**Kick-off: passive hand exoskeleton**

Rehabilitation clinics ask us for a passive hand exoskeleton for people who can grip but cannot let go, mostly after a stroke. The wearer closes the hand and the device opens it again. We start with the right hand, made to measure, about 100 a year.

What it has to do:
- Give each digit an opening pull of up to 15 N in a fist, set digit by digit. A long finger's end joint needs 0.03 N m to start opening from a fist.
- Hold the wrist near neutral while it strains with 5 N m.
- Let all four fingers close together through at least 55 degrees at every joint, and the thumb's end joint through 60.
- Be put on and set with the other hand, without tools. The pull on the four fingers must come off in one movement.
- Weigh no more than 90 g, be no longer than 260 mm with the hand open, and stand no more than 30 mm off the skin, so that a sleeve passes.

Use is half-hour sessions, four a day, with some hundreds of closings each. It meets sweat and is washed daily in soapy water. Skin contact is to be assessed to ISO 10993-1.

The first hand is 85 mm across the knuckles, which lie 19 to 23 mm apart. From index to little finger, knuckle to middle joint is 45, 48, 47 and 37 mm; middle to end joint is 32, 29, 29 and 21.5 mm. The thumb's joints are 33 mm apart. The large fingers are 19 mm wide at the joints, the little finger 15, the thumb 21. Palm and forearm girth must adjust by 8 mm either way for swelling.

Clinics will pay about 600 euros, so parts and labour should stay under 180.

We have a sewing room, a lathe, a small mill, a laser cutter, thermoforming ovens and filament printers. Regular suppliers mould and cast plastics and metal, print in powder and resin, bend tube and wire, stamp sheet and sell webbing, cord and fasteners.

The designer's answer:

## What the hand asks for

Four fingers at 15 N put 60 N on whatever anchors them; the thumb adds 15 N. The wrist's 5 N m is held between a palm strap and a forearm strap, and is taken about the latter. With the straps 76 mm apart, that is 5000 / 76 = 66 N on the palm strap. A longer frame would lower this force, but the 260 mm limit also has to hold the open fingers.

## Where the opening force comes from

| Choice | Option | At the brief's limits | Result |
|---|---|---|---|
| Opening force | Posts and slings | To pull the middle joint, 45 mm from the knuckle, at 45 degrees, a post stands 45 mm high | Over the 30 mm limit |
| | Steel leaf on each digit, 6 x 0.3 mm | Bent to a 30 mm radius in a fist, 200,000 MPa x 0.0135 mm⁴ / 30 mm = 90 N mm | Works, but each strength needs another leaf |
| | Elastic cord over hinged links | Pull follows the cord's length | Chosen |
| Cord lock | Spring plunger | 60 N / (2 x 0.6 friction) = 50 N of spring | Hard to press with one finger |
| | Toothed cam that the cords pull shut | A light spring only starts the grip | Chosen |
| Frame | Formed aluminium, 3 mm | Strong enough | Needs forming to each hand, and 12 pegs and guides fitted |
| | Printed nylon | 9 mm thick at the wrist | Chosen |

The cord is a bought 6 mm flat elastic braid. A long finger's cord works over about 150 mm at 20% stretch, for an estimated 4 N. A full bend draws roughly 58 mm more and raises the pull to about 12 N.

## Links that bend with the finger

Each finger gets a base, a middle and a tip link; the thumb gets a base and a tip. The cord runs through tunnels 14 mm above the pivots, or 11 mm on the little finger. With the hand open, a long finger's joint gets 4 N x 14 mm = 0.056 N m.

A fist is harder, because the cord rubs round about 220 degrees of bend. With friction of 0.3, 12 N falls to 12 x e^(-0.3 x 3.84) = 3.8 N at the end joint. The lever there is still about 11 mm, which gives 0.04 N m. Each tunnel's floor therefore rolls off at 3 mm radius, so that the bent cord meets no edge.

Arches on neighbouring links butt together when the digit is straight, and so stop it from bending backwards. Under the digit both links are cut back in a V, whose sides meet at full bend: 85 to 95 degrees at the middle joints, 75 at the fingers' end joints and 70 at the thumb's.

A knuckle hinge on the frame would need cheeks between fingers 19 mm wide whose knuckles are as little as 19 mm apart. There is no room, so only the cord crosses the knuckle, and the wearer's own joint guides the link.

## Pivots that lie flush

Each of the nine hinges has two acetal pins. A 3.6 mm journal turns in a 3.9 mm bore, and the outer end is staked into the eye with heat. A 15 N pull and a similar push from the fingertip add up to about 21 N, or 11 N a pin. Over 3.6 x 1.3 mm that is 2.4 MPa, and 4.4 MPa in the little finger's thinner lobes, which suits a dry pivot that gets washed.

## A frame for a straining wrist

The frame is one curved plate, 3.5 mm thick at the knuckles and 9 mm at the wrist. Two bars cross the wrist. They are weakest where the forearm strap's slots begin, with about 19 mm of width left between them. There the moment is 66 N x 64 mm = 4.2 N m. Shared evenly, that is 4200 / (19 x 9² / 6) = 16 MPa. The bars will not share evenly, and my estimate for the worst spot is 21 MPa, under half of yield. A wrist of 6.5 mm would see 21 x (9 / 6.5)² = 40 MPa there, which leaves little in hand for this nylon. The thicker one costs 2.5 mm of height and about 5 g. It still needs a load test, because the worst spot is an estimate, and a fatigue test, because the wrist may strain at every closing.

## Setting and releasing the pull

Both locks clip onto hooked pegs, five for the fingers and three for the thumb, at 13.5 mm pitch. The cords draw the lock's ledge under the peg's lip. Drawing the lock back 2.6 mm frees it, and all four fingers go slack together. Moving the finger lock two pegs forward gives 27 mm, more than a long cord's 25 mm of starting stretch at the 12 N setting, so the fingers go in without a pull. Set to 15 N, a long cord starts about 12 to 18 mm tighter, and the lock goes onto the foremost peg, at least 40 mm forward, until the hand is in.

Side by side, four flat cords would need 22 mm. Folded, they pass in 2.7 mm lanes and the cam's pocket is 13.2 mm wide. Each cord keeps a 22 mm tail, so one digit can be tightened alone. The working tooth lies 14 degrees behind the cam's pivot, so the pull draws it into the cord. One cam design fits both locks; the barrels differ in bed height and lanes.

## Materials and processes for 100 different hands

At 100 made-to-measure sets a year, moulds would never pay back. Filament would need supports under the curved frame and leave its pegs weak across the layers. Nylon powder avoids both.

| Pieces | Material | Process | What it asks of the shape |
|---|---|---|---|
| Frame | PA12 | Powder printed, tumbled | Rounded skin edges |
| 5 base, 4 middle, 5 tip links | PA12 | Powder printed on their sides, tumbled | Open tunnels, to clear powder |
| 2 lock barrels, 2 cams | PA12, dyed | Powder printed, pivots reamed, not tumbled | Coarse teeth, 0.8 mm high |
| 14 large, 4 little pivot pins | Acetal | Turned | Plain round steps |
| 2 cam springs | Stainless spring steel 301 | Coiled | Straight legs |
| 2 cam pins | Stainless steel 304 | Bought, ISO 8750, 2 x 18 | Reamed ears |
| 2 straps | Polyester webbing | Cut hot, warning to be heat-printed on the forearm strap, sewn | Round-ended slots |
| 2 loop tapes, 2 hook patches | Nylon tape | Cut, sewn | One patch size for both straps |
| 5 cords | Elastic braid | Bought, cut, knotted | Rounded mouths |

## Putting it together and keeping it going

1. Clear the powder, tumble the frame and links, then dye the lock pieces and ream their pivots.
2. Join the links, push the pins in from the bore and stake them from outside.
3. Fit spring and cam into each barrel and press in the coiled pin.
4. Sew the straps to the frame.
5. Knot each cord at the fingertip, thread it through its lock and knot the tails, the fingers' four together. Then clip the locks onto their pegs.

There is no wiring and no hose. A worn cord is changed by untying its knots with the cam held open.

## Check against the brief

| Target | Verdict |
|---|---|
| 100 a year, made to measure | Met: no shape needs a mould |
| 15 N a digit, set singly | To be tested: a long finger's cord gives 12 N as drawn, about 14 one peg back, and the rest by drawing its tail; the lock's hold depends on the friction of its teeth, taken as 0.6 |
| 0.03 N m at a long finger's end joint | To be tested: 0.04 worked out with assumed friction |
| Wrist, 5 N m | To be tested: about 21 MPa estimated, yielding from about 11.5 N m |
| Fingers 55 degrees together | Met: 64 or more at every joint, where the long fingertips reach the palm strap |
| Thumb's end joint 60 degrees | Met: 70 |
| One hand, no tools, one release | To be tested with wearers; one lock frees all four fingers |
| 90 g | To be weighed: 74 g estimated, near the low end of 70 to 110 |
| 260 mm long | Met: about 227 over frame and links, about 250 to the thumb cord's tail knot with its lock on the rearmost peg; tightening lengthens that tail, so its knot must be retied after about 10 |
| 30 mm off the skin | Met: about 28.5 with a cap fully raised |
| Finger widths 19, 15 and 21 mm | Met: bores 20.5, 16.2 and 22.5; the pivots stand at the first hand's joint distances |
| Girth 8 mm either way | Met: palm 9 in and 15 out, forearm 15 each way |
| Session life, washing | To be tested; the cords are the wearing part |
| ISO 10993-1 | To be tested |
| Under 180 euros | Not costed: parts and labour must be priced before release; served by printing without tools, shared links, one cam and one hook patch |

Trade-offs that remain:
- The frame is not for leaning body weight on. Wearers will still push themselves up from a chair with it, so the free end of the forearm strap must carry a printed warning against that, which they see as they close it. It isn't in the model yet. A test to failure must show that the wrist gives way without a sharp edge against the skin.
- The joints of a digit share one cord and cannot be tuned apart.
- The large fingers' links are 28.5 mm over the eyes, wider than the knuckle spacing, so the fingers stay slightly apart and swing sideways together.
- The saddle under each fingertip spreads the load but covers part of the pad. At an estimated 20 to 40 kPa, the skin needs checking and wear in spells.
- Nothing but the digit itself stops the cord from drawing the links toward the hand. The first fitting must show that they stay put.

I will not release it to a wearer until the wrist has passed its tests.

design.py (build123d, millimetres) builds the pieces and their assembly, and ends with product, the parts list, where each made piece names the folder of its shop programs. Its other words: bodies: what moves as one, the first standing still; joins: how the copies of a body hold; joints: a tree, each at 0 in the pose drawn; stops: copies that meet at the end of a range; followers: pushed along until they touch; springs: their two ends; cables: drawn only; order: each copy with the way it comes from, and how far; show: about six seconds of the product at work; stands: false if it is held, hung or bolted down; mounted: what a wall, door or bench holds; limbs: a latch, tab or flap that bends as part of its piece; yearly: how many are made in a year; spec: the ratings, loads, sizes and flows of such a product. Part 1 of 2:

FILE: design.py
"""Passive hand exoskeleton for the right hand.

Hinged links ride on the five digits. One flat elastic cord a digit pulls them straight. Two cam
locks hold the cords, and click onto pegs of a frame on the back of the hand.

Hand coordinates: x along the frame's spine toward the wrist, y toward the little finger, z out of
the back of the hand. Link coordinates: x toward the fingertip, y along the pivot, z toward the crown.
"""
from math import asin, atan2, copysign, cos, degrees, hypot, radians, sin, sqrt, tan
from typing import NamedTuple

from build123d import *
from build123d import SkipClean


# ---------------------------------------------------------------- cords
RIB, RIBS = 1.1, 5                      # 6 mm flat elastic braid of five rubber-cored ribs, as stretched
GATHER, FOLD = 0.7, 0.35                # it bunches to these shares of its width toward a fingertip, and in a knot or lane
TURN_IN = 4                             # length in which it turns into a taut span
KNOT, BUNDLE_KNOT = 7, 10               # across the knot of one cord, and of four
TAIL = 22                               # each cord's free length between its lock and the knot, which can be let back
TAIL_FAN, KNOT_TURN = 1.2, -10          # the slack tails bow apart by this factor, and lie toward the thumb by these degrees

# ---------------------------------------------------------------- links
WALL = 2
CROWN_FLAT, FLANK = 6, 50               # every arch has a flat top and two sloping flanks
SHOULDER_RADIUS = 5
BELLY_RADIUS, BORE_RADIUS = 7.5, 4      # under the digit, and inside the arches
DISH_RADIUS = 9                         # under a fingertip
ROOF, TUNNEL, FLOOR = 1.4, 2.2, 1.6     # heights from the crown down through the cord's tunnel
TUNNEL_WIDTH, TUNNEL_WALL = 8, 1.2
TUNNEL_CORNER, CORD_PLAY = 0.5, 0.2
CORD_RADIUS, CORD_WRAP = 3, 48          # a tunnel's floor rolls off at each mouth, through half of the sharpest bend
CORD_MOUTH = 0.4                        # and the mouth is rounded all round
EDGE = 0.35                             # chamfer round the arches' ends, the eyes and the pins' heads
MOUTH = 0.3                             # both ends of a bore are rounded for the skin
CREASE, CREASE_LAND = 1.5, 1.8          # each band stays this far from the skin's fold under a bent joint; the stops beside it
FIRST_ARCH = 5.5
WEB_SLANT, RAIL = 39, 4                 # a base link is cut back to a slanting rail, clear of the finger's web
THUMB_RAKE = 4                          # the thumb's first ring leans forward by this under the thumb
HOOD, POINT_HEIGHT = 3.5, 3             # a tip link's length at the crown, and the height of its points
SADDLE_FLARE, SADDLE_ROOT = 1, 1.2      # a saddle widens toward its band, and blends into it
END_BEND = 75                           # range of a finger's end joint
THUMB_BEND, THUMB_RELIEF = 70, 50       # range of the thumb's end joint, and the base link's share of it
TWIST = 10                              # each way: the links twist a little on the digit
SWINGS = {"index": (-15, 25), "middle": (-17, 20), "ring": (-19, 17), "little": (-25, 15), "thumb": (-15, 15)}     # sideways at a knuckle, + toward the thumb

EYE_THICK, EYE_BORE, SIDE_GAP = 1.7, 3.1, 0.3
RECESS, PIN_HEAD, PIN_HEAD_HIGH = 5.6, 5, 0.6       # the pin's head is heat-staked from outside, flush in the eye
CHEEK, CHEEK_BORE, CHEEK_SINK = 6.6, 3.9, 5.3       # the lobe that lies inside an eye
JOURNAL, SHANK = 3.6, 2.9               # the pin in the cheek and in the eye: 35 MPa with 2 N m on a stop
PIN_FOOT, PIN_LAND = 4.6, 0.2           # its turned, countersunk foot lies flush toward the skin
SHANK_LENGTH = EYE_THICK - PIN_HEAD_HIGH


class Ring(NamedTuple):
    """The section of a digit's links, and the sizes that go with it."""
    width: float
    crown: float                        # pivot to the flat top
    under: float                        # pivot to the outside of the band under the digit
    scoop: float                        # pivot to the bottom of the windows
    arch: float                         # length of an arch at a joint
    eye: float                          # across the eyes of its pivots
    point: float                        # pivot to the points of the tip link
    band: float                         # pivot to the front of the tip link's band
    saddle: tuple                       # the tongue that runs on under the fingertip: reach from the pivot, width and rise
    web: float = 8                      # pivot to where a base link's rails begin
    side: float = WALL                  # side walls and cheeks; the little finger's are thinner, to pass its joint

    @property
    def cord(self):
        """Height of the cord in its tunnel: its lever about the pivot."""
        return self.crown - ROOF - TUNNEL + CORD_PLAY + RIB / 2

    @property
    def journal(self):
        """Length of a pivot pin from its foot to its shoulder."""
        return self.side + SIDE_GAP


LARGE = Ring(width=24.5, crown=17, under=10, scoop=3, arch=6.5, eye=9.5, point=15.5, band=13, saddle=(21, 15, 3.5))
SMALL = Ring(width=19, crown=14, under=9, scoop=1.5, arch=5.8, eye=9, point=11, band=10.5, saddle=(16, 12, 2.5), web=6, side=1.4)
THUMB = Ring(width=26.5, crown=17, under=12, scoop=4.5, arch=6.5, eye=10, point=13.5, band=10, saddle=(18, 15, 3))


class Digit(NamedTuple):
    ring: Ring
    knuckle: tuple                      # centre of the wearer's knuckle
    across: tuple                       # heading and cant of the axis that it bends about
    phalanx: float                      # knuckle to the first pivot
    base: float                         # length of the base link
    middle: float                       # pivot to pivot of the middle link
    knuckle_bend: float                 # range of the knuckle
    bend: float                         # range of the first pivot
    spread: float                       # as worn: turned toward the little finger,
    droop: float                        # toward the palm,
    roll: float                         # about the digit,
    curl: float = 0                     # and at the first pivot


LONG_BASE, LONG_MIDDLE, LONG_BEND = 42, 29, 95      # the middle and ring fingers share their links
DIGITS = {
    "index": Digit(LARGE, (-12, -28.5, -18), (14, 5), 45, 39, 32, 80, 85, spread=-10, droop=14, roll=-3, curl=3),
    "middle": Digit(LARGE, (-9, -5.7, -13), (13, 2), 48, LONG_BASE, LONG_MIDDLE, 85, LONG_BEND, spread=0.5, droop=8, roll=-8),
    "ring": Digit(LARGE, (-3.2, 13.8, -15), (4, 5), 47, LONG_BASE, LONG_MIDDLE, 90, LONG_BEND, spread=14.5, droop=7, roll=13),
    "little": Digit(SMALL, (2.5, 33, -21.5), (8, -2), 37, 32, 21.5, 75, 85, spread=27, droop=0, roll=9),
    "thumb": Digit(THUMB, (20, -62, -39), (-58, -52), 33, 27, 0, 50, THUMB_BEND, spread=-42.5, droop=12, roll=-54),
}
FINGERS = ("index", "middle", "ring", "little")


# ---------------------------------------------------------------- frame and straps
class Cuff(NamedTuple):
    """A stretch of the frame that is curved like a cylinder, with the strap that closes it."""
    centre: tuple                       # on the crest, in the middle of the strap
    heading: float
    radius: float
    webbing: float                      # width of the strap
    slots: tuple                        # from the crest: little finger's side, thumb's side
    sides: tuple                        # the loop's two round sides: centre from the crest, and radius
    depth: float                        # from the crest down to the loop's flat underside
    thick: float                        # of the frame's bars that the strap wraps
    sewn_to: float                      # angle round the first side at which the sewn end stops
    draw_in: float                      # loop tape beyond the hook patch; it takes half of this off the girth


FRAME_THICK, FRAME_CORNER, FRAME_EDGE = 3.5, 3, 0.7
WRIST_THICK = 9                         # the whole plate thickens toward the wrist, and its skin side is one smooth face
SPINE_SWELL, SIDE_SWELL = (0, 75), (28, 75)         # between these x it does so on the crest, and at both sides
SIDES_FROM = 40                         # degrees from the crest
PALM = Cuff((19.5, -2), heading=-17, radius=58, webbing=20, slots=(30.3, -38), sides=((23.5, 12.5), (-30.5, 10)), depth=45,
            thick=FRAME_THICK, sewn_to=-45, draw_in=18)
WRIST = Cuff((95.5, 1.5), heading=9, radius=34, webbing=30, slots=(2.5, -25), sides=((6, 23.5), (-14.5, 17)), depth=59.5,
             thick=WRIST_THICK, sewn_to=34, draw_in=30)
CREST_BLEND, RADIUS_BLEND = (26, 54), (34, 76)      # between these x the frame passes from one curve to the other
FRAME_RIM = 1.5                         # the outline's upper edge, over which cords and straps run
SPINE = 7.5
ULNAR_EDGE = [(13.5, 36.5), (45.5, 28.5), (60.5, 4), (73, 4), (77, 7), (112, 12), (121, 1)]
RACK_EDGE = [(120, -23), (82, -30)]     # the thumb's rack runs on into the radial arm, so that two bars cross the wrist
RADIAL_EDGE = [(61, -36.5), (17, -46.5), (-9, -37)]
BRIDGE_FRONT = [(-8.5, -13), (-5, 7), (3, 23)]
ULNAR_WINDOW = [(4, SPINE / 2), (8, 13), (16.5, 26.5), (39.5, 20), (51, SPINE / 2)]
RADIAL_WINDOW = [(3, -SPINE / 2), (54, -SPINE / 2), (58, -28), (21.5, -38), (0.5, -28.5)]
WRIST_WINDOW = [(106, -1.6), (83, -4.6), (66, -4.6), (67.5, -22.5), (81, -19.5)]
# Radii other than FRAME_CORNER: four slight bends are blended, and the wrist's window ends in a point
CORNERS = {**dict.fromkeys([RACK_EDGE[1], RADIAL_EDGE[0], ULNAR_WINDOW[1], WRIST_WINDOW[1]], 30), WRIST_WINDOW[0]: 1.5}
SLOT, SLOT_PLAY, BAR = 3, 3, 4.5        # a strap's round-ended slot, and the bar that it wraps
GUIDES = {"index": (-3, -24.5, -3), "middle": (-1, -6, 10), "ring": (3.5, 12.5, 25), "little": (11, 26, 32)}    # x, y, turn
GUIDE_LENGTH, GUIDE_HIGH, GUIDE_FOOT, GUIDE_ROOT = 5.5, 4.6, 14, 1
GUIDE_WAY, GUIDE_WAY_TOP, GUIDE_WAY_HIGH, GUIDE_MOUTH = 9.4, 5, 2.8, 1
PEG, PEG_HIGH, PEG_PITCH, PEG_TOP, PEG_ROOT = 5, 4.3, 13.5, 0.8, 0.4
LIP, LIP_WIDTH, LIP_UNDER, LIP_LEAD = 2.2, 3.6, 2.4, 0.7    # a peg's lip points toward the elbow
NOTCH, NOTCH_DEEP = 2, 0.6                              # in each side of a peg, for the lock's clicks
SPINE_PEG, SPINE_PEGS, FINGER_SETTING = 12, 5, 3        # first peg, count, and the one in use
RACK_PEG, RACK_HEADING, RACK_PEGS, THUMB_SETTING = (90.5, -19), 33, 3, 1

WEBBING, STRAP_PLAY, SEAM_PLAY = 1.5, 0.3, 0.1
TAPE, TAPE_THICK, TAPE_CORNER = (PALM.webbing, WRIST.webbing), 1, 2     # the hook patch of both straps
LET_OUT = 30                            # loop tape ahead of the hook patch; it adds half of this to the girth

# ---------------------------------------------------------------- cord locks
# A lock's origin is under its floor, on the axis of the peg.
LOCK_FRONT, LOCK_BACK, LOCK_WIDTH, LOCK_NOSE, LOCK_TAPER, LOCK_CORNER = -8, 7.8, 16.5, 7, 6, 2.5
FOOT_WIDTH, FOOT_HIGH = 13, 3.5         # the barrel overhangs a narrower foot
CAP, CAP_INSET, CAP_EDGE = 1.6, 0.4, 0.6
LOCK_WALL, LOCK_PLAY, LOCK_LIFT, SOCKET_PLAY = 1.2, 0.2, 0.15, 0.3
LEDGE, LEDGE_LEAD = 2, 0.4              # the floor under the lip; with the lip's lead it hooks from 7 degrees of tilt
ARM_ROOT, ARM_TIP, ARM_FROM, ARM_GAP = 1.15, 0.9, -6.6, 0.55        # two tapered spring arms beside the peg
NIB, CLICK, ARM_SWING = 1.8, 0.55, 4    # their nibs sink so far into the peg's notches, and hold about 3 N; degrees to clear them
ARM_ROOM, ARM_WINDOW = 10.4, 3.8        # across the arms' pocket, and the length over which it is open at the sides
LANE, DIVIDER = 2.7, 0.8                # a finger's cord passes folded, in a lane of its own
FLAT_LANE, LANE_MOUTH = 6, 0.5          # the thumb's passes flat; radius of the side walls' ends
LANE_TOP, DECK = 8.9, 9.7               # the lanes' ceiling, and the top of the deck over them
TOOTH, TOOTH_PITCH, BED_TEETH, CAM_TEETH = 0.8, 1.8, 4, 2   # coarse saw teeth on bed and cam, steep toward the elbow
CAM_X, CAM_Z, CAM_WIDTH = 1, 12.3, len(FINGERS) * (LANE + DIVIDER) - DIVIDER    # the pivot, and the pocket across all lanes
CAM_RADIUS, CAM_ANGLE = 5.2, 14         # the first tooth: from the pivot, and behind its plumb line
CAM_STEP, CAM_PITCH = 0.5, 20           # from tooth to tooth the spiral rises so much, in so many degrees
CAM_HUB, CAM_NECK, CAM_RISE = 4.7, 1.4, 2.6         # hub, pivot to the neck's front, and pivot to the cap
CAM_EAR, CAM_POCKET = 4, 2.9            # radius of the barrel's ears, and pivot to the pocket's front
CAM_OPEN, CAM_SHUT = 32, 24             # the fingers' jaws open to 2.6, clear of the folded cords, and shut to 0.6, where the cap stops the cam 10 degrees short of centre
CAM_PIN, CAM_PIN_LENGTH, CAM_PIN_BORE = 2, 18, 0.9  # ISO 8750 coiled pin
PIN_TIGHT = 0.08                        # it stays so much over size in the ears' reamed holes
CAM_BORE = 2.5                          # reamed; between the ears the pin keeps its free size of 2.13 to 2.25, so 0.25 to 0.37 of play
PIN_BOSS, PIN_BOSS_HIGH = 6, 0.9        # on each ear, so that 2.4 of the pin's end bears there
SPRING_WIRE, SPRING_RADIUS, SPRING_COILS, SPRING_PITCH = 0.7, 1.7, 6, 0.8       # a torsion spring round the pin
SPRING_ARM, SPRING_PRELOAD = 5.5, 35    # its legs end so far ahead of the pivot; wound up by so many degrees, 20 N mm, and 38 pressed
SPRING_ROOM, SPRING_CLEAR = 6.4, 2.35   # width and radius of its slot in the cam
SOCKET = PEG_HIGH - LOCK_LIFT + SOCKET_PLAY
UNHOOK = LIP + 2 * LOCK_PLAY            # a lock is drawn back by this, and then lifts off
CAM_REACH = CAM_RADIUS * sin(radians(CAM_ANGLE))
LEG_RISE = CAM_RISE - SPRING_WIRE / 2   # one leg's tip lies under the cap, the other's as far below the pivot, on the deck
LEG_ANGLE = degrees(atan2(LEG_RISE, SPRING_ARM) - asin(SPRING_RADIUS / hypot(SPRING_ARM, LEG_RISE)))
SPRING_WRAP = 360 * SPRING_COILS + 180 - 2 * LEG_ANGLE
SPRING_WIDTH = SPRING_PITCH * SPRING_WRAP / 360


class Lock(NamedTuple):
    cords: tuple                        # side by side in one layer, from the thumb's side
    lane: float                         # width of each one's lane
    bed: float                          # height of the tips of the bed's teeth

    @property
    def lanes(self):
        return {name: (k - (len(self.cords) - 1) / 2) * (self.lane + DIVIDER) for k, name in enumerate(self.cords)}


# Both locks take the same cam, so the bed for the thumb's flat cord lies higher
LOCKS = {"finger": Lock(FINGERS, LANE, bed=6.1), "thumb": Lock(("thumb",), FLAT_LANE, bed=6.55)}

WORN = Pos(0, 0, 96.1) * Rot(90, 0, 0) * Rot(0, 0, 28.5)
STANDING = (Align.CENTER, Align.CENTER, Align.MIN)


# ================================================================ links
def rounded(corners):
    """A polygon from (x, y, radius) corners."""
    with BuildSketch() as shape:
        Polygon(*[corner[:2] for corner in corners], align=None)
        for x, y, radius in corners:
            if radius:
                fillet(shape.vertices().sort_by_distance((x, y, 0))[0], radius)
    return shape.sketch


def symmetric(corners):
    """A polygon from the corners of its right half, listed upward."""
    return rounded(corners + [(-x, y, radius) for x, y, radius in reversed(corners)])


def flank_at(depth, wall):
    """Half the width, at a depth under the crown, of what lies a wall's thickness inside the flanks."""
    return CROWN_FLAT / 2 + depth / tan(radians(FLANK)) - wall / sin(radians(FLANK))


def ring_section(ring, rise=0):
    """The gabled outside of a link. Toward a fingertip its underside rises, and is dished."""
    half, belly = ring.width / 2, DISH_RADIUS if rise else BELLY_RADIUS
    shoulder = ring.crown - (half - CROWN_FLAT / 2) * tan(radians(FLANK))
    return symmetric([(half, rise - ring.under, belly), (half, shoulder, SHOULDER_RADIUS), (CROWN_FLAT / 2, ring.crown, 0)])


def bore_section(ring, rise=0):
    """The room for the digit."""
    half, deck, belly = ring.width / 2 - ring.side, ROOF + TUNNEL + FLOOR, DISH_RADIUS if rise else BELLY_RADIUS
    knee = ring.crown - deck - (half - flank_at(deck, WALL)) * tan(radians(FLANK))
    return symmetric([(half, rise + WALL - ring.under, belly - WALL), (half, knee, BORE_RADIUS), (flank_at(deck, WALL), ring.crown - deck, BORE_RADIUS)])


def tunnel(ring, rear, front):
    """The cord's way through an arch. Its floor is a hump, on which the cord of a bent digit meets no edge."""
    floor, half = ring.crown - ROOF - TUNNEL, TUNNEL_WIDTH / 2
    run, past = CORD_RADIUS * sin(radians(CORD_WRAP)), CORD_MOUTH
    knee = ring.crown - ROOF - (half - flank_at(ROOF, TUNNEL_WALL)) * tan(radians(FLANK))
    with BuildPart() as way:
        with BuildSketch(Plane.YZ.offset(rear - past)):
            add(symmetric([(half, floor - FLOOR, 0), (half, knee, 2 * TUNNEL_CORNER), (flank_at(ROOF, TUNNEL_WALL), ring.crown - ROOF, 2 * TUNNEL_CORNER)]))
        extrude(amount=front - rear + 2 * past)
        with BuildSketch(Plane.XZ):
            with Locations(((rear + front) / 2, floor - CORD_RADIUS)):
                SlotCenterToCenter(front - rear - 2 * run, 2 * CORD_RADIUS)
        extrude(amount=TUNNEL_WIDTH, both=True, mode=Mode.SUBTRACT)
    return way.part


def pivot_planes(ring, x, out=0):
    """Both sides of a pivot, facing outward, by out beyond the link's walls."""
    return [Plane((x, side * (ring.width / 2 + out), 0), x_dir=(1, 0, 0), z_dir=(0, side, 0)) for side in (1, -1)]


def eye(ring):
    with BuildPart() as disc:
        Cylinder(ring.eye / 2, EYE_THICK, align=STANDING)
        chamfer(disc.edges().filter_by(GeomType.CIRCLE), EDGE)
    return disc.part


def crease(ring, x, angle):
    """A shallow scallop in the face that runs down from the pivot at x, at an angle toward the fingertip."""
    half_chord = ring.width / 2 - WALL - CREASE_LAND
    radius = (half_chord ** 2 + CREASE ** 2) / (2 * CREASE)
    with BuildPart() as scallop:
        with BuildSketch(Plane((x, 0, 0), x_dir=(0, 1, 0), z_dir=(sin(radians(angle)), 0, -cos(radians(angle))))):
            with Locations((0, copysign(radius - CREASE, -angle))):
                Circle(radius)
        extrude(amount=2 * ring.under)
    return scallop.part


def lengthwise(section, ring, rear, front, rise):
    """A prism of a link's outside or bore, or a taper if its underside rises."""
    with BuildPart() as bar:
        with BuildSketch(Plane.YZ.offset(rear)):
            add(section(ring))
        if rise:
            with BuildSketch(Plane.YZ.offset(front)):
                add(section(ring, rise))
            loft(ruled=True)
        else:
            extrude(amount=front - rear)
    return bar.part


def link(ring, side_view, arches, creases, window=None, saddle=None, cheeks_at=None, eyes_at=None):
    """A length of the ring's section, cut to its side view, with a tunnel in each arch, cheeks behind and eyes in front."""
    span = side_view.bounding_box()
    rear, front, rise = span.min.X, ring.saddle[0] + WALL if saddle else span.max.X, ring.saddle[2] if saddle else 0
    outside, bore = lengthwise(ring_section, ring, rear, front, rise), lengthwise(bore_section, ring, rear - WALL, front + WALL, rise)
    disc, scallops, tunnels = eye(ring), [crease(ring, x, angle) for x, angle in creases], [tunnel(ring, *arch) for arch in arches]
    with BuildPart() as outline:
        with BuildSketch(Plane.XZ):
            add(side_view)
        extrude(amount=ring.width, both=True)
        if saddle:
            with BuildSketch(Plane.XY.offset(-ring.under)):
                add(saddle)
            extrude(amount=ring.under, dir=(ring.point - ring.band, 0, POINT_HEIGHT + ring.under))
    with BuildPart() as part:
        add(outside)
        chamfer([edge for end in part.faces().filter_by(Plane.YZ) for edge in end.edges()], EDGE)
        if eyes_at is not None:                                     # the eyes' roots
            with Locations(*pivot_planes(ring, eyes_at, -ring.side / 2)):
                Cylinder(ring.eye / 2, ring.side / 2 + SIDE_GAP + EDGE, align=STANDING)
        add(outline.part, mode=Mode.INTERSECT)
        add(scallops, mode=Mode.SUBTRACT)
        add(bore, mode=Mode.SUBTRACT)
        fillet(part.edges(Select.NEW), MOUTH)
        if window:
            with BuildSketch(Plane.XZ):
                add(window)
            extrude(amount=ring.width, both=True, mode=Mode.SUBTRACT)
        add(tunnels, mode=Mode.SUBTRACT)
        fillet(part.edges(Select.NEW), CORD_MOUTH)
        if eyes_at is not None:
            with Locations(*pivot_planes(ring, eyes_at, -2 * ring.side)):    # room for the next link's cheeks
                Cylinder(CHEEK / 2 + SIDE_GAP, 2 * ring.side + SIDE_GAP, align=STANDING, mode=Mode.SUBTRACT)
            with Locations(*pivot_planes(ring, eyes_at, SIDE_GAP)):
                add(disc)
            with Locations(*pivot_planes(ring, eyes_at, SIDE_GAP + EYE_THICK)):
                CounterBoreHole(EYE_BORE / 2, RECESS / 2, PIN_HEAD_HIGH, EYE_THICK)
        if cheeks_at is not None:
            with BuildSketch(*pivot_planes(ring, cheeks_at)):
                Circle(CHEEK / 2)
            extrude(amount=-ring.side)
            with Locations(*[plane.reverse() for plane in pivot_planes(ring, cheeks_at, -ring.side)]):
                CounterSinkHole(CHEEK_BORE / 2, CHEEK_SINK / 2, ring.side, counter_sink_angle=90)
    return part.part


def relief(ring, angle):
    """How far the underside is cut back from a pivot. The arches meet when the digit is straight, these cuts' sides at full bend."""
    return ring.under * tan(radians(angle))


def base_link(digit):
    """Two arches on slanting rails; its origin is the pivot at its front."""
    ring, rear, slant = digit.ring, -digit.base, tan(radians(WEB_SLANT))
    top, front, round_off = ring.crown + 1, rear + FIRST_ARCH, ring.scoop + RAIL
    rail_top = ring.web - FIRST_ARCH * slant + RAIL / cos(radians(WEB_SLANT))
    side_view = rounded([(rear, top, 0), (rear, ring.web, 1), (rear + (ring.web + ring.under) / slant, -ring.under, 0),
                         (-relief(ring, digit.bend / 2), -ring.under, 0), (0, 0, 0), (0, top, 0)])
    window = rounded([(front, top, 0), (front, rail_top, 3), (front + (rail_top + ring.scoop) / slant, -ring.scoop, round_off),
                      (-ring.arch, -ring.scoop, round_off), (-ring.arch, top, 0)])
    return link(ring, side_view, [(rear, front), (-ring.arch, 0)], [(0, -digit.bend / 2)], window, eyes_at=0)


def middle_link(digit):
    """Two arches and a round window; its origin is the pivot at its rear."""
    ring, length, top = digit.ring, digit.middle, digit.ring.crown + 1
    side_view = rounded([(0, top, 0), (0, 0, 0), (relief(ring, digit.bend / 2), -ring.under, 0),
                         (length - relief(ring, END_BEND / 2), -ring.under, 0), (length, 0, 0), (length, top, 0)])
    with BuildSketch() as window:
        with Locations((length / 2, ring.crown)):
            SlotOverall(2 * (ring.crown + ring.scoop), length - 2 * ring.arch, rotation=90)
    return link(ring, side_view, [(0, ring.arch), (length - ring.arch, length)], [(0, digit.bend / 2), (length, -END_BEND / 2)],
                window.sketch, cheeks_at=0, eyes_at=length)


def hood_slope(ring):
    """How far a tip link's front runs forward for each millimetre down."""
    return (ring.point - HOOD) / (ring.crown - POINT_HEIGHT)


def tip_link(ring, cut_back):
    """A hood that takes the knot, with a rising saddle that lifts the fingertip; its origin is its pivot."""
    top, (reach, width, rise) = ring.crown + 1, ring.saddle
    side_view = rounded([(0, top, 0), (0, 0, 0), (relief(ring, cut_back), -ring.under, 0), (ring.band, -ring.under, 0),
                         (ring.point, POINT_HEIGHT, 1), (HOOD - hood_slope(ring), top, 0)])
    tip = reach - (ring.point - ring.band) * (WALL + rise) / (POINT_HEIGHT + ring.under)
    half = [(ring.band - 1, -ring.width, 0), (ring.band, -ring.width, 0), (ring.band, -width / 2 - SADDLE_FLARE, SADDLE_ROOT),
            (tip, SADDLE_FLARE - width / 2, width / 2 - SADDLE_FLARE)]
    saddle = rounded(half + [(x, -y, radius) for x, y, radius in reversed(half)])
    return link(ring, side_view, [(0, ring.point)], [(0, cut_back)], saddle=saddle, cheeks_at=0)


def make_long_base_link():
    return base_link(DIGITS["middle"])


def make_index_base_link():
    return base_link(DIGITS["index"])


def make_little_base_link():
    return base_link(DIGITS["little"])


def make_thumb_base_link():
    """A closed ring and an arch, with a deep window between; its origin is the pivot at its front."""
    ring, rear, top = THUMB, -DIGITS["thumb"].base, THUMB.crown + 1
    front = rear + ring.arch
    side_view = rounded([(rear, top, 0), (rear, 2, 8), (rear + THUMB_RAKE, -ring.under, 0),
                         (-relief(ring, THUMB_RELIEF), -ring.under, 0), (0, 0, 0), (0, top, 0)])
    window = rounded([(front, top, 0), (front, 5, 8), (front + THUMB_RAKE * 3 / 4, -ring.scoop, 3),
                      (-ring.arch, -ring.scoop, 8), (-ring.arch, top, 0)])
    return link(ring, side_view, [(rear, front), (-ring.arch, 0)], [(0, -THUMB_RELIEF)], window, eyes_at=0)


def make_long_middle_link():
    return middle_link(DIGITS["middle"])


def make_index_middle_link():
    return middle_link(DIGITS["index"])


def make_little_middle_link():
    return middle_link(DIGITS["little"])


def make_large_tip_link():
    return tip_link(LARGE, END_BEND / 2)


def make_little_tip_link():
    return tip_link(SMALL, END_BEND / 2)


def make_thumb_tip_link():
    return tip_link(THUMB, THUMB_BEND - THUMB_RELIEF)


def pin(ring, outer_end):
    """A shoulder rivet that goes in from the bore. Its origin is the shoulder, which bears on the eye and leaves the cheek free."""
    land = PIN_LAND - ring.journal
    with BuildPart() as stud:
        with BuildSketch(Plane.XZ):
            Polygon((0, -ring.journal), (PIN_FOOT / 2, -ring.journal), (PIN_FOOT / 2, land), (JOURNAL / 2, land + (PIN_FOOT - JOURNAL) / 2),
                    (JOURNAL / 2, 0), (SHANK / 2, 0), *outer_end, align=None)
        revolve(axis=Axis.Z)
    return stud.part


def headed_pin(ring):
    return pin(ring, [(SHANK / 2, SHANK_LENGTH), (PIN_HEAD / 2, SHANK_LENGTH), (PIN_HEAD / 2, EYE_THICK - EDGE), (PIN_HEAD / 2 - EDGE, EYE_THICK), (0, EYE_THICK)])


def make_pivot_pin():
    return headed_pin(LARGE)


def make_little_pivot_pin():
    return headed_pin(SMALL)


# ================================================================ frame
def ease(value, start, end):
    """A smooth step from 0 at start to 1 at end."""
    t = min(max((value - start) / (end - start), 0), 1)
    return t * t * (3 - 2 * t)


def curve_at(x):
    """Crest, radius and sideways stretch of the frame's section at x."""
    steps = [ease(x, *blend) for blend in (CREST_BLEND, RADIUS_BLEND, RADIUS_BLEND)]
    ends = [(c.centre[1] + (x - c.centre[0]) * tan(radians(c.heading)), c.radius, 1 / cos(radians(c.heading))) for c in (PALM, WRIST)]
    return [a + (b - a) * t for a, b, t in zip(*ends, steps)]


def thickness_at(x, angle):
    """The frame's thickness at x, at an angle from its crest."""
    spine, side = ease(x, *SPINE_SWELL), ease(x, *SIDE_SWELL)
    return FRAME_THICK + (WRIST_THICK - FRAME_THICK) * (spine + (side - spine) * ease(abs(angle), 0, SIDES_FROM))


def on_frame(x, y):
    crest, radius, stretch = curve_at(x)
    return Vector(x, y, radius * (cos(asin((y - crest) / stretch / radius)) - 1))


def seat(x, y, heading=0):
    """The plane that lies on the frame's top at x, y."""
    dx, dy = cos(radians(heading)), sin(radians(heading))
    along = on_frame(x + dx, y + dy) - on_frame(x - dx, y - dy)
    across = on_frame(x - dy, y + dx) - on_frame(x + dy, y - dx)
    return Plane(on_frame(x, y), x_dir=along, z_dir=along.cross(across))


def cuff_plane(cuff):
    """The middle plane of a strap: x across from the crest, y up."""
    across = Vector(0, 1, 0).rotate(Axis.Z, cuff.heading)
    return Plane((*cuff.centre, 0), x_dir=across, z_dir=across.cross(Vector(0, 0, 1)))


def peg_seats(first, heading, count):
    dx, dy = PEG_PITCH * cos(radians(heading)), PEG_PITCH * sin(radians(heading))
    return [seat(first[0] + k * dx, first[1] + k * dy, heading) for k in range(count)]


SPINE_SEATS, RACK_SEATS = peg_seats((SPINE_PEG, 0), 0, SPINE_PEGS), peg_seats(RACK_PEG, RACK_HEADING, RACK_PEGS)
GUIDE_SEATS = {name: seat(x, y, -turn) for name, (x, y, turn) in GUIDES.items()}


def peg():
    """The cords' pull draws a lock's ledge under its lip, so that the lock can neither tip nor lift; its notches keep the lock there."""
    reach = PEG / 2 + LIP - LIP_WIDTH / 2
    with BuildPart() as post:
        with BuildSketch(Plane.XY.offset(LIP_UNDER)) as head:
            Circle(PEG / 2)
            with Locations((reach / 2, 0)):
                SlotCenterToCenter(reach, LIP_WIDTH)
            fillet(head.vertices().filter_by_position(Axis.X, 0, PEG / 2), PEG_TOP)
        extrude(amount=PEG_HIGH - LIP_UNDER)
        fillet(post.faces().sort_by(Axis.Z)[-1].edges(), PEG_TOP)
        chamfer(post.faces().sort_by(Axis.Z)[0].edges(), LIP_LEAD)
        Cylinder(PEG / 2, LIP_UNDER + LIP_LEAD, align=STANDING)
        Cone(PEG / 2 + 2 * PEG_ROOT, PEG / 2, 2 * PEG_ROOT)
        with BuildSketch(Plane.XY.offset(PEG_ROOT + LOCK_LIFT)):
            with GridLocations(0, PEG + NOTCH - 2 * NOTCH_DEEP, 1, 2):
                Circle(NOTCH / 2)
        extrude(amount=PEG_HIGH, mode=Mode.SUBTRACT)
    return post.part


def guide():
    """The hoop that keeps a cord over its knuckle, rounded at both mouths."""
    with BuildPart() as hoop:
        with BuildSketch(Plane.YZ):
            add(symmetric([(GUIDE_FOOT / 2, -2 * GUIDE_ROOT, 0), (GUIDE_FOOT / 2, EDGE, 0), (CROWN_FLAT / 2, GUIDE_HIGH, 0)]))
            add(symmetric([(GUIDE_WAY / 2, -2 * GUIDE_ROOT, 0), (GUIDE_WAY / 2, EDGE, GUIDE_MOUTH),
                           (GUIDE_WAY_TOP / 2, GUIDE_WAY_HIGH, GUIDE_MOUTH)]), mode=Mode.SUBTRACT)
        extrude(amount=GUIDE_LENGTH / 2, both=True)
        mouths = [edge for end in hoop.faces().filter_by(Plane.YZ) for edge in end.edges()]
        fillet([edge for edge in mouths if abs(edge.center().Y) < GUIDE_WAY / 2 + EDGE / 2 and edge.center().Z < GUIDE_WAY_HIGH + EDGE / 2], GUIDE_MOUTH)
    return hoop.part


def arcs(depth):
    """Sections from the knuckles to the forearm, at depth(x, angle) under the frame's top."""
    sections = []
    for x in range(-14, 131, 12):
        crest, radius, stretch = curve_at(x)
        rays = [(radius - depth(x, angle), radians(angle)) for angle in range(72, -73, -12)]
        arc = [(x, crest + stretch * r * sin(a), r * cos(a) - radius) for r, a in rays]
        sections.append(Edge.make_spline(arc, parameters=list(range(len(arc)))))
    return sections


def back_of_hand():
    """The surface in which the frame's top lies."""
    return Shell.make_loft([Wire([arc]) for arc in arcs(lambda x, angle: 0)]).face()


def wearer():
    """The hand and forearm under the frame. Every bar lies on this one surface, and nothing stands proud of it."""
    return Solid.make_loft([Wire([arc, Edge.make_line(arc @ 1, arc @ 0)]) for arc in arcs(thickness_at)])


def frame_plan():
    windows = [rounded([(*corner, CORNERS.get(corner, FRAME_CORNER)) for corner in window]) for window in (ULNAR_WINDOW, RADIAL_WINDOW, WRIST_WINDOW)]
    with BuildSketch() as plan:
        with BuildLine():
            Polyline(*ULNAR_EDGE, *RACK_EDGE, *RADIAL_EDGE)
            Spline(RADIAL_EDGE[-1], *BRIDGE_FRONT, ULNAR_EDGE[0])
        make_face()
        for corner in (*ULNAR_EDGE, *RACK_EDGE, *RADIAL_EDGE):
            fillet(plan.vertices().sort_by_distance((*corner, 0))[0], CORNERS.get(corner, FRAME_CORNER))
        add(windows, mode=Mode.SUBTRACT)
    return plan.sketch


def make_frame():
    """Knuckle bridge, spine, two arms, wrist stem and thumb rack in one curved plate.
    It holds the wrist near neutral: 5 N m, which is 66 N on the palm strap, stresses it to about 21 MPa, and the cords' 60 N to 11 at most.
    It is not for leaning the body's weight on."""
    surface, prism = back_of_hand(), extrude(frame_plan(), PALM.radius, both=True)
    with SkipClean():
        top = (surface & prism).face()
    post, hoop, skin = peg(), guide(), wearer()
    with BuildPart() as frame:
        thicken(top, -WRIST_THICK - FRAME_RIM, normal_override=(0, 0, 1))
        fillet(frame.faces().sort_by(SortBy.AREA)[-1].outer_wire().edges(), FRAME_RIM)
        add(skin, mode=Mode.SUBTRACT)
        under, upper = frame.faces().sort_by(SortBy.AREA)[-2:].sort_by(Axis.Z)
        fillet([*under.edges(), *[edge for window in upper.inner_wires() for edge in window.edges()]], FRAME_EDGE)
        for cuff in (PALM, WRIST):
            middles = [cuff_plane(cuff).from_local_coords((across, 0, 0)) for across in cuff.slots]
            with BuildSketch(*[seat(middle.X, middle.Y, cuff.heading) for middle in middles]):
                SlotOverall(cuff.webbing + SLOT_PLAY, SLOT)
            extrude(amount=cuff.thick + FRAME_THICK, both=True, mode=Mode.SUBTRACT)
        with Locations(*GUIDE_SEATS.values()):
            add(hoop)
        with Locations(*SPINE_SEATS, *RACK_SEATS):
            add(post)
    return frame.part


# ================================================================ straps
def tape_length(cuff):
    """The hook patch lies lengthwise on the narrow strap and crosswise on the wide one."""
    return sum(TAPE) - cuff.webbing


def hook_ends(cuff):
    """It lies in the middle of the loop's flat underside."""
    middle = (cuff.sides[0][0] + cuff.sides[1][0]) / 2
    return middle - tape_length(cuff) / 2, middle + tape_length(cuff) / 2


def strap_rounds(cuff):
    """What a strap's middle line wraps, from its sewn end to its free end: (x, y, radius), + for anticlockwise."""
    depths = sorted({FRAME_THICK / 2, cuff.thick - FRAME_THICK / 2})     # a thick bar is wrapped at its upper and its lower edges

    def bar(slot, distance, depth=depths[0]):
        middle = cuff.radius - depth
        angle = asin(slot / cuff.radius) + distance / middle
        return middle * sin(angle), middle * cos(angle) - cuff.radius, (FRAME_THICK + WEBBING) / 2 + STRAP_PLAY

    near, far = SLOT / 2 + FRAME_EDGE, SLOT / 2 + BAR
    ulnar, radial = [(x, radius - cuff.depth) for x, radius in cuff.sides]
    first, second = [radius for _, radius in cuff.sides]
    sewn, free = first + WEBBING + SEAM_PLAY, second + WEBBING + 2 * TAPE_THICK
    end = Vector(*ulnar) + Vector(sewn, -2 * WEBBING).rotate(Axis.Z, cuff.sewn_to)
    return [(end.X, end.Y, 0), (*ulnar, sewn), bar(cuff.slots[0], far), *[bar(cuff.slots[0], near, depth) for depth in depths], (*ulnar, -first),
            (*radial, -second), *[bar(cuff.slots[1], -near, depth) for depth in depths[::-1]], bar(cuff.slots[1], -far), (*radial, free),
            (hook_ends(cuff)[1], radial[1] - free, 0)]


def loop_rounds(cuff):
    """The same for a loop tape, which runs along the strap's underside and up both sides, so that the strap can be set both ways."""
    rounds, ends, tail = [], [], WEBBING
    for (x, side), hook, spare, way in zip(cuff.sides[::-1], hook_ends(cuff), (LET_OUT, cuff.draw_in), (-1, 1)):
        centre, radius = Vector(x, side - cuff.depth), side + (WEBBING + TAPE_THICK) / 2
        wrap = (spare - abs(x - hook) - tail) / radius
        end = centre + Vector(way * tail, -radius).rotate(Axis.Z, way * degrees(wrap))
        rounds.append((centre.X, centre.Y, radius))
        ends.append((end.X, end.Y, 0))
    return [ends[0], *rounds, ends[1]]


def straight_runs(rounds):
    """The tangents between such rounds: (start, end)."""
    runs = []
    for (x0, y0, r0), (x1, y1, r1) in zip(rounds, rounds[1:]):
        heading = atan2(y1 - y0, x1 - x0) - asin((r1 - r0) / hypot(x1 - x0, y1 - y0))
        right = Vector(sin(heading), -cos(heading))
        runs.append((Vector(x0, y0) + right * r0, Vector(x1, y1) + right * r1))
    return runs


def ribbon(rounds, width, thickness):
    """A length of cloth as it lies when worn."""
    runs = straight_runs(rounds)
    with BuildPart() as band:
        with BuildLine() as path:
            for (start, end), (following, _) in zip(runs, runs[1:]):
                Line(start, end)
                TangentArc(end, following, tangent=end - start)
            Line(*runs[-1])
        with BuildSketch(Plane(runs[0][0], x_dir=(0, 0, 1), z_dir=runs[0][1] - runs[0][0])):
            Rectangle(width, thickness)
        sweep(path=path.wire())
    return band.part


# A strap is sewn round one bar of the frame, and folded back round the other onto hook and loop.
def make_palm_strap():
    return ribbon(strap_rounds(PALM), PALM.webbing, WEBBING)


def make_wrist_strap():
    return ribbon(strap_rounds(WRIST), WRIST.webbing, WEBBING)


def make_palm_loop_tape():
    return ribbon(loop_rounds(PALM), PALM.webbing, TAPE_THICK)


def make_wrist_loop_tape():
    return ribbon(loop_rounds(WRIST), WRIST.webbing, TAPE_THICK)


def make_hook_tape():
    with BuildPart() as patch:
        with BuildSketch():
            RectangleRounded(*TAPE, TAPE_CORNER)
        extrude(amount=TAPE_THICK)
    return patch.part


# ================================================================ cord locks
def shield(inset=0, width=LOCK_WIDTH):
    y, shoulder = width / 2, LOCK_FRONT + LOCK_TAPER * (width - LOCK_NOSE) / (LOCK_WIDTH - LOCK_NOSE)
    with BuildSketch() as plan:
        Polygon((LOCK_BACK, -y), (LOCK_BACK, y), (shoulder, y), (LOCK_FRONT, LOCK_NOSE / 2), (LOCK_FRONT, -LOCK_NOSE / 2), (shoulder, -y), align=None)
        fillet(plan.vertices(), LOCK_CORNER)
        if inset:
            offset(amount=-inset)
    return plan.sketch


def ears():
    """The barrel's side view: the cap meets its front slope when pressed, and its rear slope when there is no cord."""
    def slope(angle, along):
        return tuple(Vector(CAM_X, CAM_Z) + Vector(along, CAM_RISE).rotate(Axis.Z, angle))[:2]

    front, rear = slope(CAM_OPEN, -LOCK_WIDTH), slope(-CAM_SHUT, LOCK_WIDTH)
    apex = slope(CAM_OPEN, CAM_RISE * tan(radians(CAM_OPEN + CAM_SHUT) / 2))
    return rounded([(front[0], -1, 0), (rear[0], -1, 0), (*rear, 0), (*apex, CAM_EAR), (*front, 0)])


def click_arms():
    """The two spring arms with their nibs."""
    inside = PEG / 2 + LOCK_PLAY
    with BuildSketch() as arms:
        Polygon((ARM_FROM, inside), (0, inside), (0, inside + ARM_TIP), (ARM_FROM, inside + ARM_ROOT), align=None)
        with Locations((0, PEG / 2 - CLICK + NIB / 2)):
            Circle(NIB / 2)
        mirror(about=Plane.XZ)
    return arms.sketch


def lane_walls(lock):
    """What stands beside and between the cords, rounded where they come in."""
    outside, lanes = shield(), list(lock.lanes.values())
    with BuildSketch() as walls:
        add(outside)
        Rectangle(2 * LOCK_WIDTH, lanes[-1] - lanes[0] + lock.lane, mode=Mode.SUBTRACT)
        with Locations((LOCK_FRONT, 0)):
            Rectangle(2 * LOCK_WALL, LOCK_WIDTH, mode=Mode.SUBTRACT)
        fillet(walls.vertices().group_by(Axis.X)[0].sort_by_distance((0, 0, 0))[:2], LANE_MOUTH)
        for lane in lanes[1:]:
            with Locations((LOCK_BACK, lane - (lock.lane + DIVIDER) / 2)):
                RectangleRounded(LOCK_BACK - LOCK_FRONT - LOCK_WALL / 2, DIVIDER, MOUTH, align=(Align.MAX, Align.CENTER))
    return walls.sketch


def barrel(lock):
    """Below, a socket that hooks and clicks onto a peg. Above, a toothed bed between two ears, with a lane for each cord at both ends."""
    foot, outside, side_view, arms, walls = shield(width=FOOT_WIDTH), shield(), ears(), click_arms(), lane_walls(lock)
    arm_under, pocket, sill = PEG_ROOT + LOCK_LIFT, CAM_X - CAM_POCKET, lock.bed - TOOTH / 2
    seat_axis, r = Axis((-LOCK_PLAY / 2, 0, 0), (0, 0, 1)), (PEG + LOCK_PLAY) / 2
    sides = [Plane((CAM_X, side * (LOCK_WIDTH / 2 + PIN_BOSS_HIGH), CAM_Z), z_dir=(0, side, 0)) for side in (1, -1)]
    with BuildPart() as cup:
        with BuildSketch():
            add(foot)
        extrude(amount=FOOT_HIGH)
        with BuildSketch(Plane.XY.offset(FOOT_HIGH)):
            add(outside)
        extrude(amount=sill - FOOT_HIGH)
        with BuildSketch(Plane.XY.offset(sill)):
            add(walls)
        extrude(amount=LANE_TOP - sill)
        with BuildSketch(Plane.XY.offset(LANE_TOP)):
            add(outside)
        extrude(amount=CAM_Z + CAM_RISE - LANE_TOP)
        with Locations(*[plane.offset(-2 * PIN_BOSS_HIGH) for plane in sides]):
            Cone(PIN_BOSS / 2 + PIN_BOSS_HIGH, PIN_BOSS / 2 - PIN_BOSS_HIGH, 2 * PIN_BOSS_HIGH, align=STANDING)
        with BuildSketch(Plane.XZ):
            add(side_view)
        extrude(amount=LOCK_WIDTH, both=True, mode=Mode.INTERSECT)

        # socket: a round seat for the peg with a lead-in at both edges of the ledge, room for the lip, and the arms' pocket
        with BuildSketch(Plane.XZ.shift_origin(seat_axis.position)):
            Polygon((0, 0), (r + LEDGE_LEAD, 0), (r, LEDGE_LEAD), (r, LEDGE - LEDGE_LEAD),
                    (r + LEDGE_LEAD, LEDGE), (r + LEDGE_LEAD, SOCKET), (0, SOCKET), align=None)
        revolve(axis=seat_axis, mode=Mode.SUBTRACT)
        with BuildSketch(Plane.XY.offset(LEDGE)):
            SlotOverall(PEG + 2 * (LIP + SOCKET_PLAY), LIP_WIDTH + 2 * SOCKET_PLAY)
        extrude(amount=SOCKET - LEDGE, mode=Mode.SUBTRACT)
        with BuildSketch():
            with Locations((ARM_FROM, 0)):
                Rectangle(NIB / 2 + ARM_GAP - ARM_FROM, ARM_ROOM, align=(Align.MIN, Align.CENTER))
            with Locations((LOCK_FRONT, PEG / 2 + LOCK_PLAY + ARM_ROOT)):
                Rectangle(ARM_WINDOW, LOCK_WIDTH / 2, align=(Align.MIN, Align.MIN))
            mirror(about=Plane.XZ)
        extrude(amount=SOCKET, mode=Mode.SUBTRACT)
        with BuildSketch(Plane.XY.offset(arm_under)):
            add(arms)
        extrude(amount=SOCKET - ARM_GAP - arm_under)

        # a rib braces the nose, on which the cords' pull tips the lock; the peg ends on it when the lock is drawn back
        with BuildSketch(Plane.XY.offset(arm_under)):
            with Locations((ARM_FROM, 0)):
                Rectangle(-ARM_FROM - UNHOOK - PEG / 2, LIP_WIDTH, align=(Align.MIN, Align.CENTER))
        extrude(amount=SOCKET - arm_under)

        # the cam's pocket and the bed's teeth
        with BuildSketch(Plane.XY.offset(lock.bed - TOOTH)):
            with Locations((pocket, 0)):
                Rectangle(LOCK_BACK - LOCK_WALL - pocket, CAM_WIDTH, align=(Align.MIN, Align.CENTER))
        extrude(amount=CAM_Z, mode=Mode.SUBTRACT)
        with BuildSketch(Plane.XZ):
            with Locations(*[(pocket + k * TOOTH_PITCH, lock.bed - TOOTH) for k in range(BED_TEETH)]):
                Polygon((0, 0), (TOOTH_PITCH - LOCK_PLAY, 0), (TOOTH_PITCH - LOCK_PLAY, TOOTH), align=None)
            with Locations((pocket, lock.bed - TOOTH)):
                Rectangle(TOOTH_PITCH - LOCK_PLAY, TOOTH / 2, align=(Align.MIN, Align.MIN))
        extrude(amount=CAM_WIDTH / 2, both=True)

        # room for the spring's legs, and the pivot
        with BuildSketch(Plane.XY.offset(DECK)):
            Rectangle(LOCK_WIDTH, SPRING_ROOM, align=(Align.MAX, Align.CENTER))
        extrude(amount=CAM_Z, mode=Mode.SUBTRACT)
        with Locations(*sides):
            CounterSinkHole(CAM_PIN / 2, CAM_PIN / 2 + LOCK_PLAY, LOCK_WIDTH / 2, counter_sink_angle=90)
    return cup.part


def make_finger_lock_barrel():
    return barrel(LOCKS["finger"])


def make_thumb_lock_barrel():
    return barrel(LOCKS["thumb"])


def make_lock_cam():
    """A shield-shaped cap on a toothed spiral cam, which the cords' own pull turns into them; its origin is its pivot."""
    def polar(radius, angle):
        return radius * sin(radians(angle)), -radius * cos(radians(angle))

    cap = Pos(-CAM_X, 0) * shield(CAP_INSET)
    spiral = [(CAM_RADIUS + k * CAM_STEP, CAM_ANGLE + k * CAM_PITCH) for k in range(CAM_TEETH)]
    teeth = [corner for radius, angle in spiral for corner in (polar(radius - CAM_STEP - TOOTH, angle - CAM_PITCH), polar(radius, angle))]
    ramp = CAM_SHUT + LEG_ANGLE         # the floor of the spring's slot clears the lower leg when the cam is shut
    floor = Vector(*polar(SPRING_CLEAR, ramp))
    with BuildPart() as cam:
        with BuildSketch(Plane.XZ):
            Polygon((-CAM_NECK, CAM_RISE), (-CAM_NECK, 0), (-CAM_HUB / 2, 0), *teeth, (teeth[-1][0], CAM_RISE), align=None)
            Circle(CAM_HUB / 2)
        extrude(amount=CAM_WIDTH / 2 - LOCK_PLAY, both=True)
        with BuildSketch(Plane.XZ):
            Circle(SPRING_CLEAR)
            Polygon(floor, (0, 0), (0, CAM_RISE), (-SPRING_ARM, CAM_RISE), floor + Vector(-SPRING_ARM, 0).rotate(Axis.Z, ramp), align=None)
        extrude(amount=SPRING_ROOM / 2, both=True, mode=Mode.SUBTRACT)
        with Locations(*[Plane((0, side * (CAM_WIDTH / 2 - LOCK_PLAY), 0), z_dir=(0, side, 0)) for side in (1, -1)]):
            CounterSinkHole(CAM_BORE / 2, CAM_BORE / 2 + LOCK_PLAY, CAM_WIDTH / 2, counter_sink_angle=90)
        with BuildSketch(Plane.XY.offset(CAM_RISE)):
            add(cap)
        extrude(amount=CAP)
        fillet(cam.faces().sort_by(Axis.Z)[-1].edges(), CAP_EDGE)
    return cam.part


def make_cam_pin():
    with BuildPart() as tube:
        Cylinder((CAM_PIN + PIN_TIGHT) / 2, CAM_PIN_LENGTH)
        chamfer(tube.edges().filter_by(GeomType.CIRCLE), LOCK_PLAY)
        Hole(CAM_PIN_BORE / 2)
    return tube.part


def spring_legs():
    """From its tip to the coil: the leg on the deck, and the leg under the cap."""
    legs = []
    for side in (-1, 1):
        y, root = -side * SPRING_WIDTH / 2, Vector(0, 0, side * SPRING_RADIUS).rotate(Axis.Y, side * LEG_ANGLE)
        legs.append((Vector(-SPRING_ARM, y, side * LEG_RISE), Vector(root.X, y, root.Z)))
    return legs


def make_lock_spring():
    """A torsion spring that lifts the cap's nose; its origin is the pivot."""
    with BuildPart() as coil:
        with BuildSketch(Plane.XZ):
            Circle(SPRING_RADIUS + SPRING_WIRE / 2)
            Circle(SPRING_RADIUS - SPRING_WIRE / 2, mode=Mode.SUBTRACT)
        extrude(amount=(SPRING_WIDTH + SPRING_WIRE) / 2, both=True)
        for tip, root in spring_legs():
            with BuildSketch(Plane(tip, z_dir=root - tip)):
                Circle(SPRING_WIRE / 2)
            extrude(amount=(root - tip).length)
    return coil.part


def knot(size, tail):
    """An overhand knot drawn tight, with its cut tail; it bears on z = 0."""
    strand = size / 5
    core = Pos(0, 0, 1.7 * strand)
    with BuildPart() as lump:
        with Locations((0, 0, strand)):
            Torus(size / 2 - strand, strand)
        with Locations(*[core * Rot(0, 0, turn) * Pos(0.45 * strand, 0, 0) * Rot(55, 0, 0) for turn in (20, 200)]):
            Torus(0.95 * strand, 0.75 * strand)
        with Locations(core):
            Sphere(1.35 * strand)
        with Locations(core * Rot(0, tail[0], 0)):
            Cylinder(0.6 * strand, tail[1], align=STANDING)
    return lump.part


def make_cord_knot():
    return knot(KNOT, tail=(65, 5))


def make_bundle_knot():
    return knot(BUNDLE_KNOT, tail=(35, 11))


# ================================================================ where things lie
def link_places(digit):
    """Base, middle and tip link; the thumb has no middle link."""
    base = WORN * Pos(digit.knuckle) * Rot(0, 0, 180 - digit.spread) * Rot(0, digit.droop, 0) * Rot(digit.roll, 0, 0) * Pos(digit.phalanx, 0, 0)
    middle = base * Rot(0, digit.curl, 0)
    return {"base": base, "middle": middle, "tip": middle * Pos(digit.middle, 0, 0)}


AT = {name: link_places(digit) for name, digit in DIGITS.items()}
HINGES = [(name, part) for name in DIGITS for part in (("middle", "tip") if name in FINGERS else ("tip",))]
PINS = [(name, part, AT[name][part] * plane.location) for name, part in HINGES for plane in pivot_planes(DIGITS[name].ring, 0, SIDE_GAP)]
LITTLE_PINS, LARGE_PINS = [at for at in PINS if at[0] == "little"], [at for at in PINS if at[0] != "little"]
LOCK_AT = {name: WORN * plane.location * Pos(0, 0, LOCK_LIFT)
           for name, plane in (("finger", SPINE_SEATS[FINGER_SETTING]), ("thumb", RACK_SEATS[THUMB_SETTING]))}
CAM_AT = {name: place * Pos(CAM_X, 0, CAM_Z) for name, place in LOCK_AT.items()}

def tip_knot(name):
    """The knot lies on the hood's sloping front, over the tunnel's mouth."""
    ring = DIGITS[name].ring
    height, slope = ring.cord + RIB, hood_slope(ring)
    return AT[name]["tip"] * Pos(HOOD + (ring.crown - height) * slope, 0, height) * Rot(0, degrees(atan2(1, slope)), 0) * Rot(0, 0, 30)


def tail_knot(name):
    """The knot only keeps the cords from slipping out while the cam is open. Their slack tails hang over the next peg, down to the frame."""
    size, heading = (BUNDLE_KNOT, KNOT_TURN) if name == "finger" else (KNOT, RACK_HEADING + KNOT_TURN)
    end = (WORN.inverse() * LOCK_AT[name] * Pos(LOCK_BACK, 0, 0)).position + Vector(TAIL, 0).rotate(Axis.Z, heading)
    return WORN * seat(end.X, end.Y, heading).location * Pos(0, 0, size / 2 + RIB) * Rot(0, 90, 0) * Rot(0, 0, -90)


def hook_place(cuff):
    along, height = sum(hook_ends(cuff)) / 2, -cuff.depth - WEBBING / 2 - TAPE_THICK
    return WORN * cuff_plane(cuff).location * Pos(along, height, 0) * Rot(90, 0, 0) * Rot(0, 0, 90 if cuff is PALM else 0)


if __name__ == "__main__":
    long_base, long_middle, large_tip = make_long_base_link(), make_long_middle_link(), make_large_tip_link()
    pivot_pin, spring, cord_knot, hook = make_pivot_pin(), make_lock_spring(), make_cord_knot(), make_hook_tape()
    little_pin, cam, cam_pin = make_little_pivot_pin(), make_lock_cam(), make_cam_pin()
    assembly = Compound(children=[
        WORN * make_frame(),  # Frame-1
        WORN * cuff_plane(PALM).location * make_palm_strap(),  # Palm strap-1
        WORN * cuff_plane(WRIST).location * make_wrist_strap(),  # Wrist strap-1
        WORN * cuff_plane(PALM).location * make_palm_loop_tape(),  # Palm loop tape-1
        WORN * cuff_plane(WRIST).location * make_wrist_loop_tape(),  # Wrist loop tape-1
        *[hook_place(cuff) * hook for cuff in (PALM, WRIST)],  # Hook tape
        AT["index"]["base"] * make_index_base_link(),  # Index base link-1
        AT["middle"]["base"] * long_base,  # Long base link-1
        AT["ring"]["base"] * long_base,  # Long base link-2
        AT["little"]["base"] * make_little_base_link(),  # Little base link-1
        AT["thumb"]["base"] * make_thumb_base_link(),  # Thumb base link-1
        AT["index"]["middle"] * make_index_middle_link(),  # Index middle link-1
        AT["middle"]["middle"] * long_middle,  # Long middle link-1
        AT["ring"]["middle"] * long_middle,  # Long middle link-2
        AT["little"]["middle"] * make_little_middle_link(),  # Little middle link-1
        AT["index"]["tip"] * large_tip,  # Large tip link-1
        AT["middle"]["tip"] * large_tip,  # Large tip link-2
        AT["ring"]["tip"] * large_tip,  # Large tip link-3
        AT["little"]["tip"] * make_little_tip_link(),  # Little tip link-1
        AT["thumb"]["tip"] * make_thumb_tip_link(),  # Thumb tip link-1
        *[place * pivot_pin for _, _, place in LARGE_PINS],  # Pivot pin
        *[place * little_pin for _, _, place in LITTLE_PINS],  # Little pivot pin
        LOCK_AT["finger"] * make_finger_lock_barrel(),  # Finger lock barrel-1
        LOCK_AT["thumb"] * make_thumb_lock_barrel(),  # Thumb lock barrel-1
        *[place * cam for place in CAM_AT.values()],  # Lock cam
        *[place * Rot(90, 0, 0) * cam_pin for place in CAM_AT.values()],  # Cam pin
        *[place * spring for place in CAM_AT.values()],  # Lock spring
        *[tip_knot(name) * cord_knot for name in DIGITS],  # Cord knot
        tail_knot("thumb") * cord_knot,  # Cord knot-6
        tail_knot("finger") * make_bundle_knot(),  # Bundle knot-1
    ])


# ================================================================ product
def point(place, x=0, y=0, z=0):
    return [round(v, 3) for v in (place * Pos(x, y, z)).position]


def way(place, x=0, y=0, z=0):
    return [round(v, 5) for v in (place * Pos(x, y, z)).position - place.position]


def made(names, material, finish, **more):
    return {name: {"folder": name.lower().replace(" ", "_"), "material": material, "finish": finish, **more} for name in names}


LINKS = {
    "index": {"base": "Index base link-1", "middle": "Index middle link-1", "tip": "Large tip link-1"},
    "middle": {"base": "Long base link-1", "middle": "Long middle link-1", "tip": "Large tip link-2"},
    "ring": {"base": "Long base link-2", "middle": "Long middle link-2", "tip": "Large tip link-3"},
    "little": {"base": "Little base link-1", "middle": "Little middle link-1", "tip": "Little tip link-1"},
    "thumb": {"base": "Thumb base link-1", "tip": "Thumb tip link-1"},
}
RIVETS = {f"{piece}-{n}": at for piece, pins in (("Pivot pin", LARGE_PINS), ("Little pivot pin", LITTLE_PINS)) for n, at in enumerate(pins, 1)}
TAIL_KNOTS = {"finger": "Bundle knot-1", "thumb": "Cord knot-6"}
GREY, LIGHT_GREY, ORANGE, BLACK = "#7a7d80 plastic", "#92979b plastic", "#ff5a0a plastic", "black fabric"
pieces = {
    **made(["Frame"], "PA12", LIGHT_GREY),
    **made([copy.rpartition("-")[0] for copies in LINKS.values() for copy in copies.values()], "PA12", GREY),
    **made(["Pivot pin", "Little pivot pin"], "acetal (POM)", GREY, set=True),
    **made(["Finger lock barrel", "Thumb lock barrel", "Lock cam"], "PA12", ORANGE),
    **made(["Lock spring"], "stainless spring steel 301", "stainless steel"),
    "Cam pin": {"bought": f"coiled spring pin ISO 8750 {CAM_PIN} x {CAM_PIN_LENGTH}", "material": "stainless steel 304", "finish": "stainless steel", "grams": 0.3},
    **made(["Palm strap", "Wrist strap", "Palm loop tape", "Wrist loop tape", "Hook tape"], "fabric", BLACK),
    # The knots are the ends of the bought cords, not pieces of their own
    "Cord knot": {"bought": "flat elastic cord 6 mm, knotted end", "material": "fabric", "finish": BLACK, "grams": 0.1},
    "Bundle knot": {"bought": "flat elastic cord 6 mm, four ends in one knot", "material": "fabric", "finish": BLACK, "grams": 0.4},
}
bodies, joins, joints, stops, springs, limbs, followers = {"frame": ["Frame-1"]}, [], [], [], [], [], []
order = [{"put": ["Frame-1"]}]

# Straps: each is sewn round the bar of one slot. Its free end goes through the other slot, and opens or is set by hook and loop.
for k, (cuff, name) in enumerate(((PALM, "Palm"), (WRIST, "Wrist")), 1):
    band, tapes, sideways = f"{name} strap-1", [f"{name} loop tape-1", f"Hook tape-{k}"], way(WORN * cuff_plane(cuff).location, z=1)
    joins += [[band, "Frame-1", "sew"], *[[copy, band, "sew"] for copy in tapes]]
    order += [{"put": [band], "in_place": "threaded"}, *[{"put": [copy], "from": sideways, "travel": 35} for copy in tapes]]

# "turn" bends it; of its other two axes one spreads it toward the thumb and one twists it.
# The fingers' axes lie nearly parallel across the hand, so each knuckle bends alone, and all four close to a fist, with no spread or twist.
# A hook grip, with straight knuckles, spreads the fingers by up to 4 degrees and twists their links by up to 7.
SPREADS = {name: "lean" if name in FINGERS else "tilt" for name in DIGITS}
TWISTS = {name: "tilt" if name in FINGERS else "lean" for name in DIGITS}


def giving_way(name):
    """A finger swings sideways only as far as its neighbours go with it. It bends without that."""
    others = [other for other in FINGERS if other != name and name in FINGERS]
    return {f"{other} knuckle.{SPREADS[other]}": SWINGS[other][FINGERS.index(other) < FINGERS.index(name)] for other in others}


for k, (name, digit) in enumerate(DIGITS.items(), 1):
    bodies |= {f"{name} {part}": [copy] for part, copy in LINKS[name].items()}
    heading, cant = digit.across
    joints.append({"name": f"{name} knuckle", "type": "ball", "on": "frame", "moves": f"{name} base", "slack": True, "holds_by": "hand",
                   "at": point(WORN, *digit.knuckle), "axis": way(WORN * Rot(0, 0, 180 - heading) * Rot(cant, 0, 0), y=1), "after": giving_way(name),
                   "range": {"turn": [-digit.droop, digit.knuckle_bend - digit.droop], SPREADS[name]: list(SWINGS[name]), TWISTS[name]: [-TWIST, TWIST]}})

    # Both pins of a hinge go in from the bore. An anvil bar through the ring backs their feet while a hot tip stakes them from outside.
    # Only the tail melts, under 50 N: the cold journal bears 5 MPa of the 70 at which it would swell, and keeps its play.
    chain, steps = list(LINKS[name]), [{"put": [LINKS[name]["base"]]}]
    for parent, part in zip(chain, chain[1:]):
        joint, pair = f"{name} {'end' if part == 'tip' else 'middle'} joint", [LINKS[name][parent], LINKS[name][part]]
        ends = [-digit.curl, digit.bend - digit.curl] if parent == "base" else [0, END_BEND]
        joints.append({"name": joint, "type": "hinge", "on": f"{name} {parent}", "moves": f"{name} {part}", "holds_by": "hand",
                       "at": point(AT[name][part]), "axis": way(AT[name][part], y=1), "range": ends})
        stops += [{"joint": joint, "at": end, "between": pair} for end in ends]
        steps.append({"put": [pair[1]], "from": way(AT[name][part], x=1), "travel": 12})
        for rivet, place in [(copy, at[2]) for copy, at in RIVETS.items() if at[:2] == (name, part)]:
            bodies[f"{name} {parent}"].append(rivet)
            joins.append([rivet, pair[0], "stake"])
            steps.append({"put": [rivet], "path": [way(place, z=-7), way(AT[name][part], x=45)]})
    bodies[f"{name} tip"].append(f"Cord knot-{k}")
    joins.append([f"Cord knot-{k}", LINKS[name]["tip"], "tie"])     # nothing is wound round the link: the cord draws its knot onto the hood
    order += [{"group": name, "steps": steps}, {"put": [f"@{name}"], "from": way(AT[name]["base"], x=1), "travel": 80},
              {"put": [f"Cord knot-{k}"], "in_place": "tied"}]
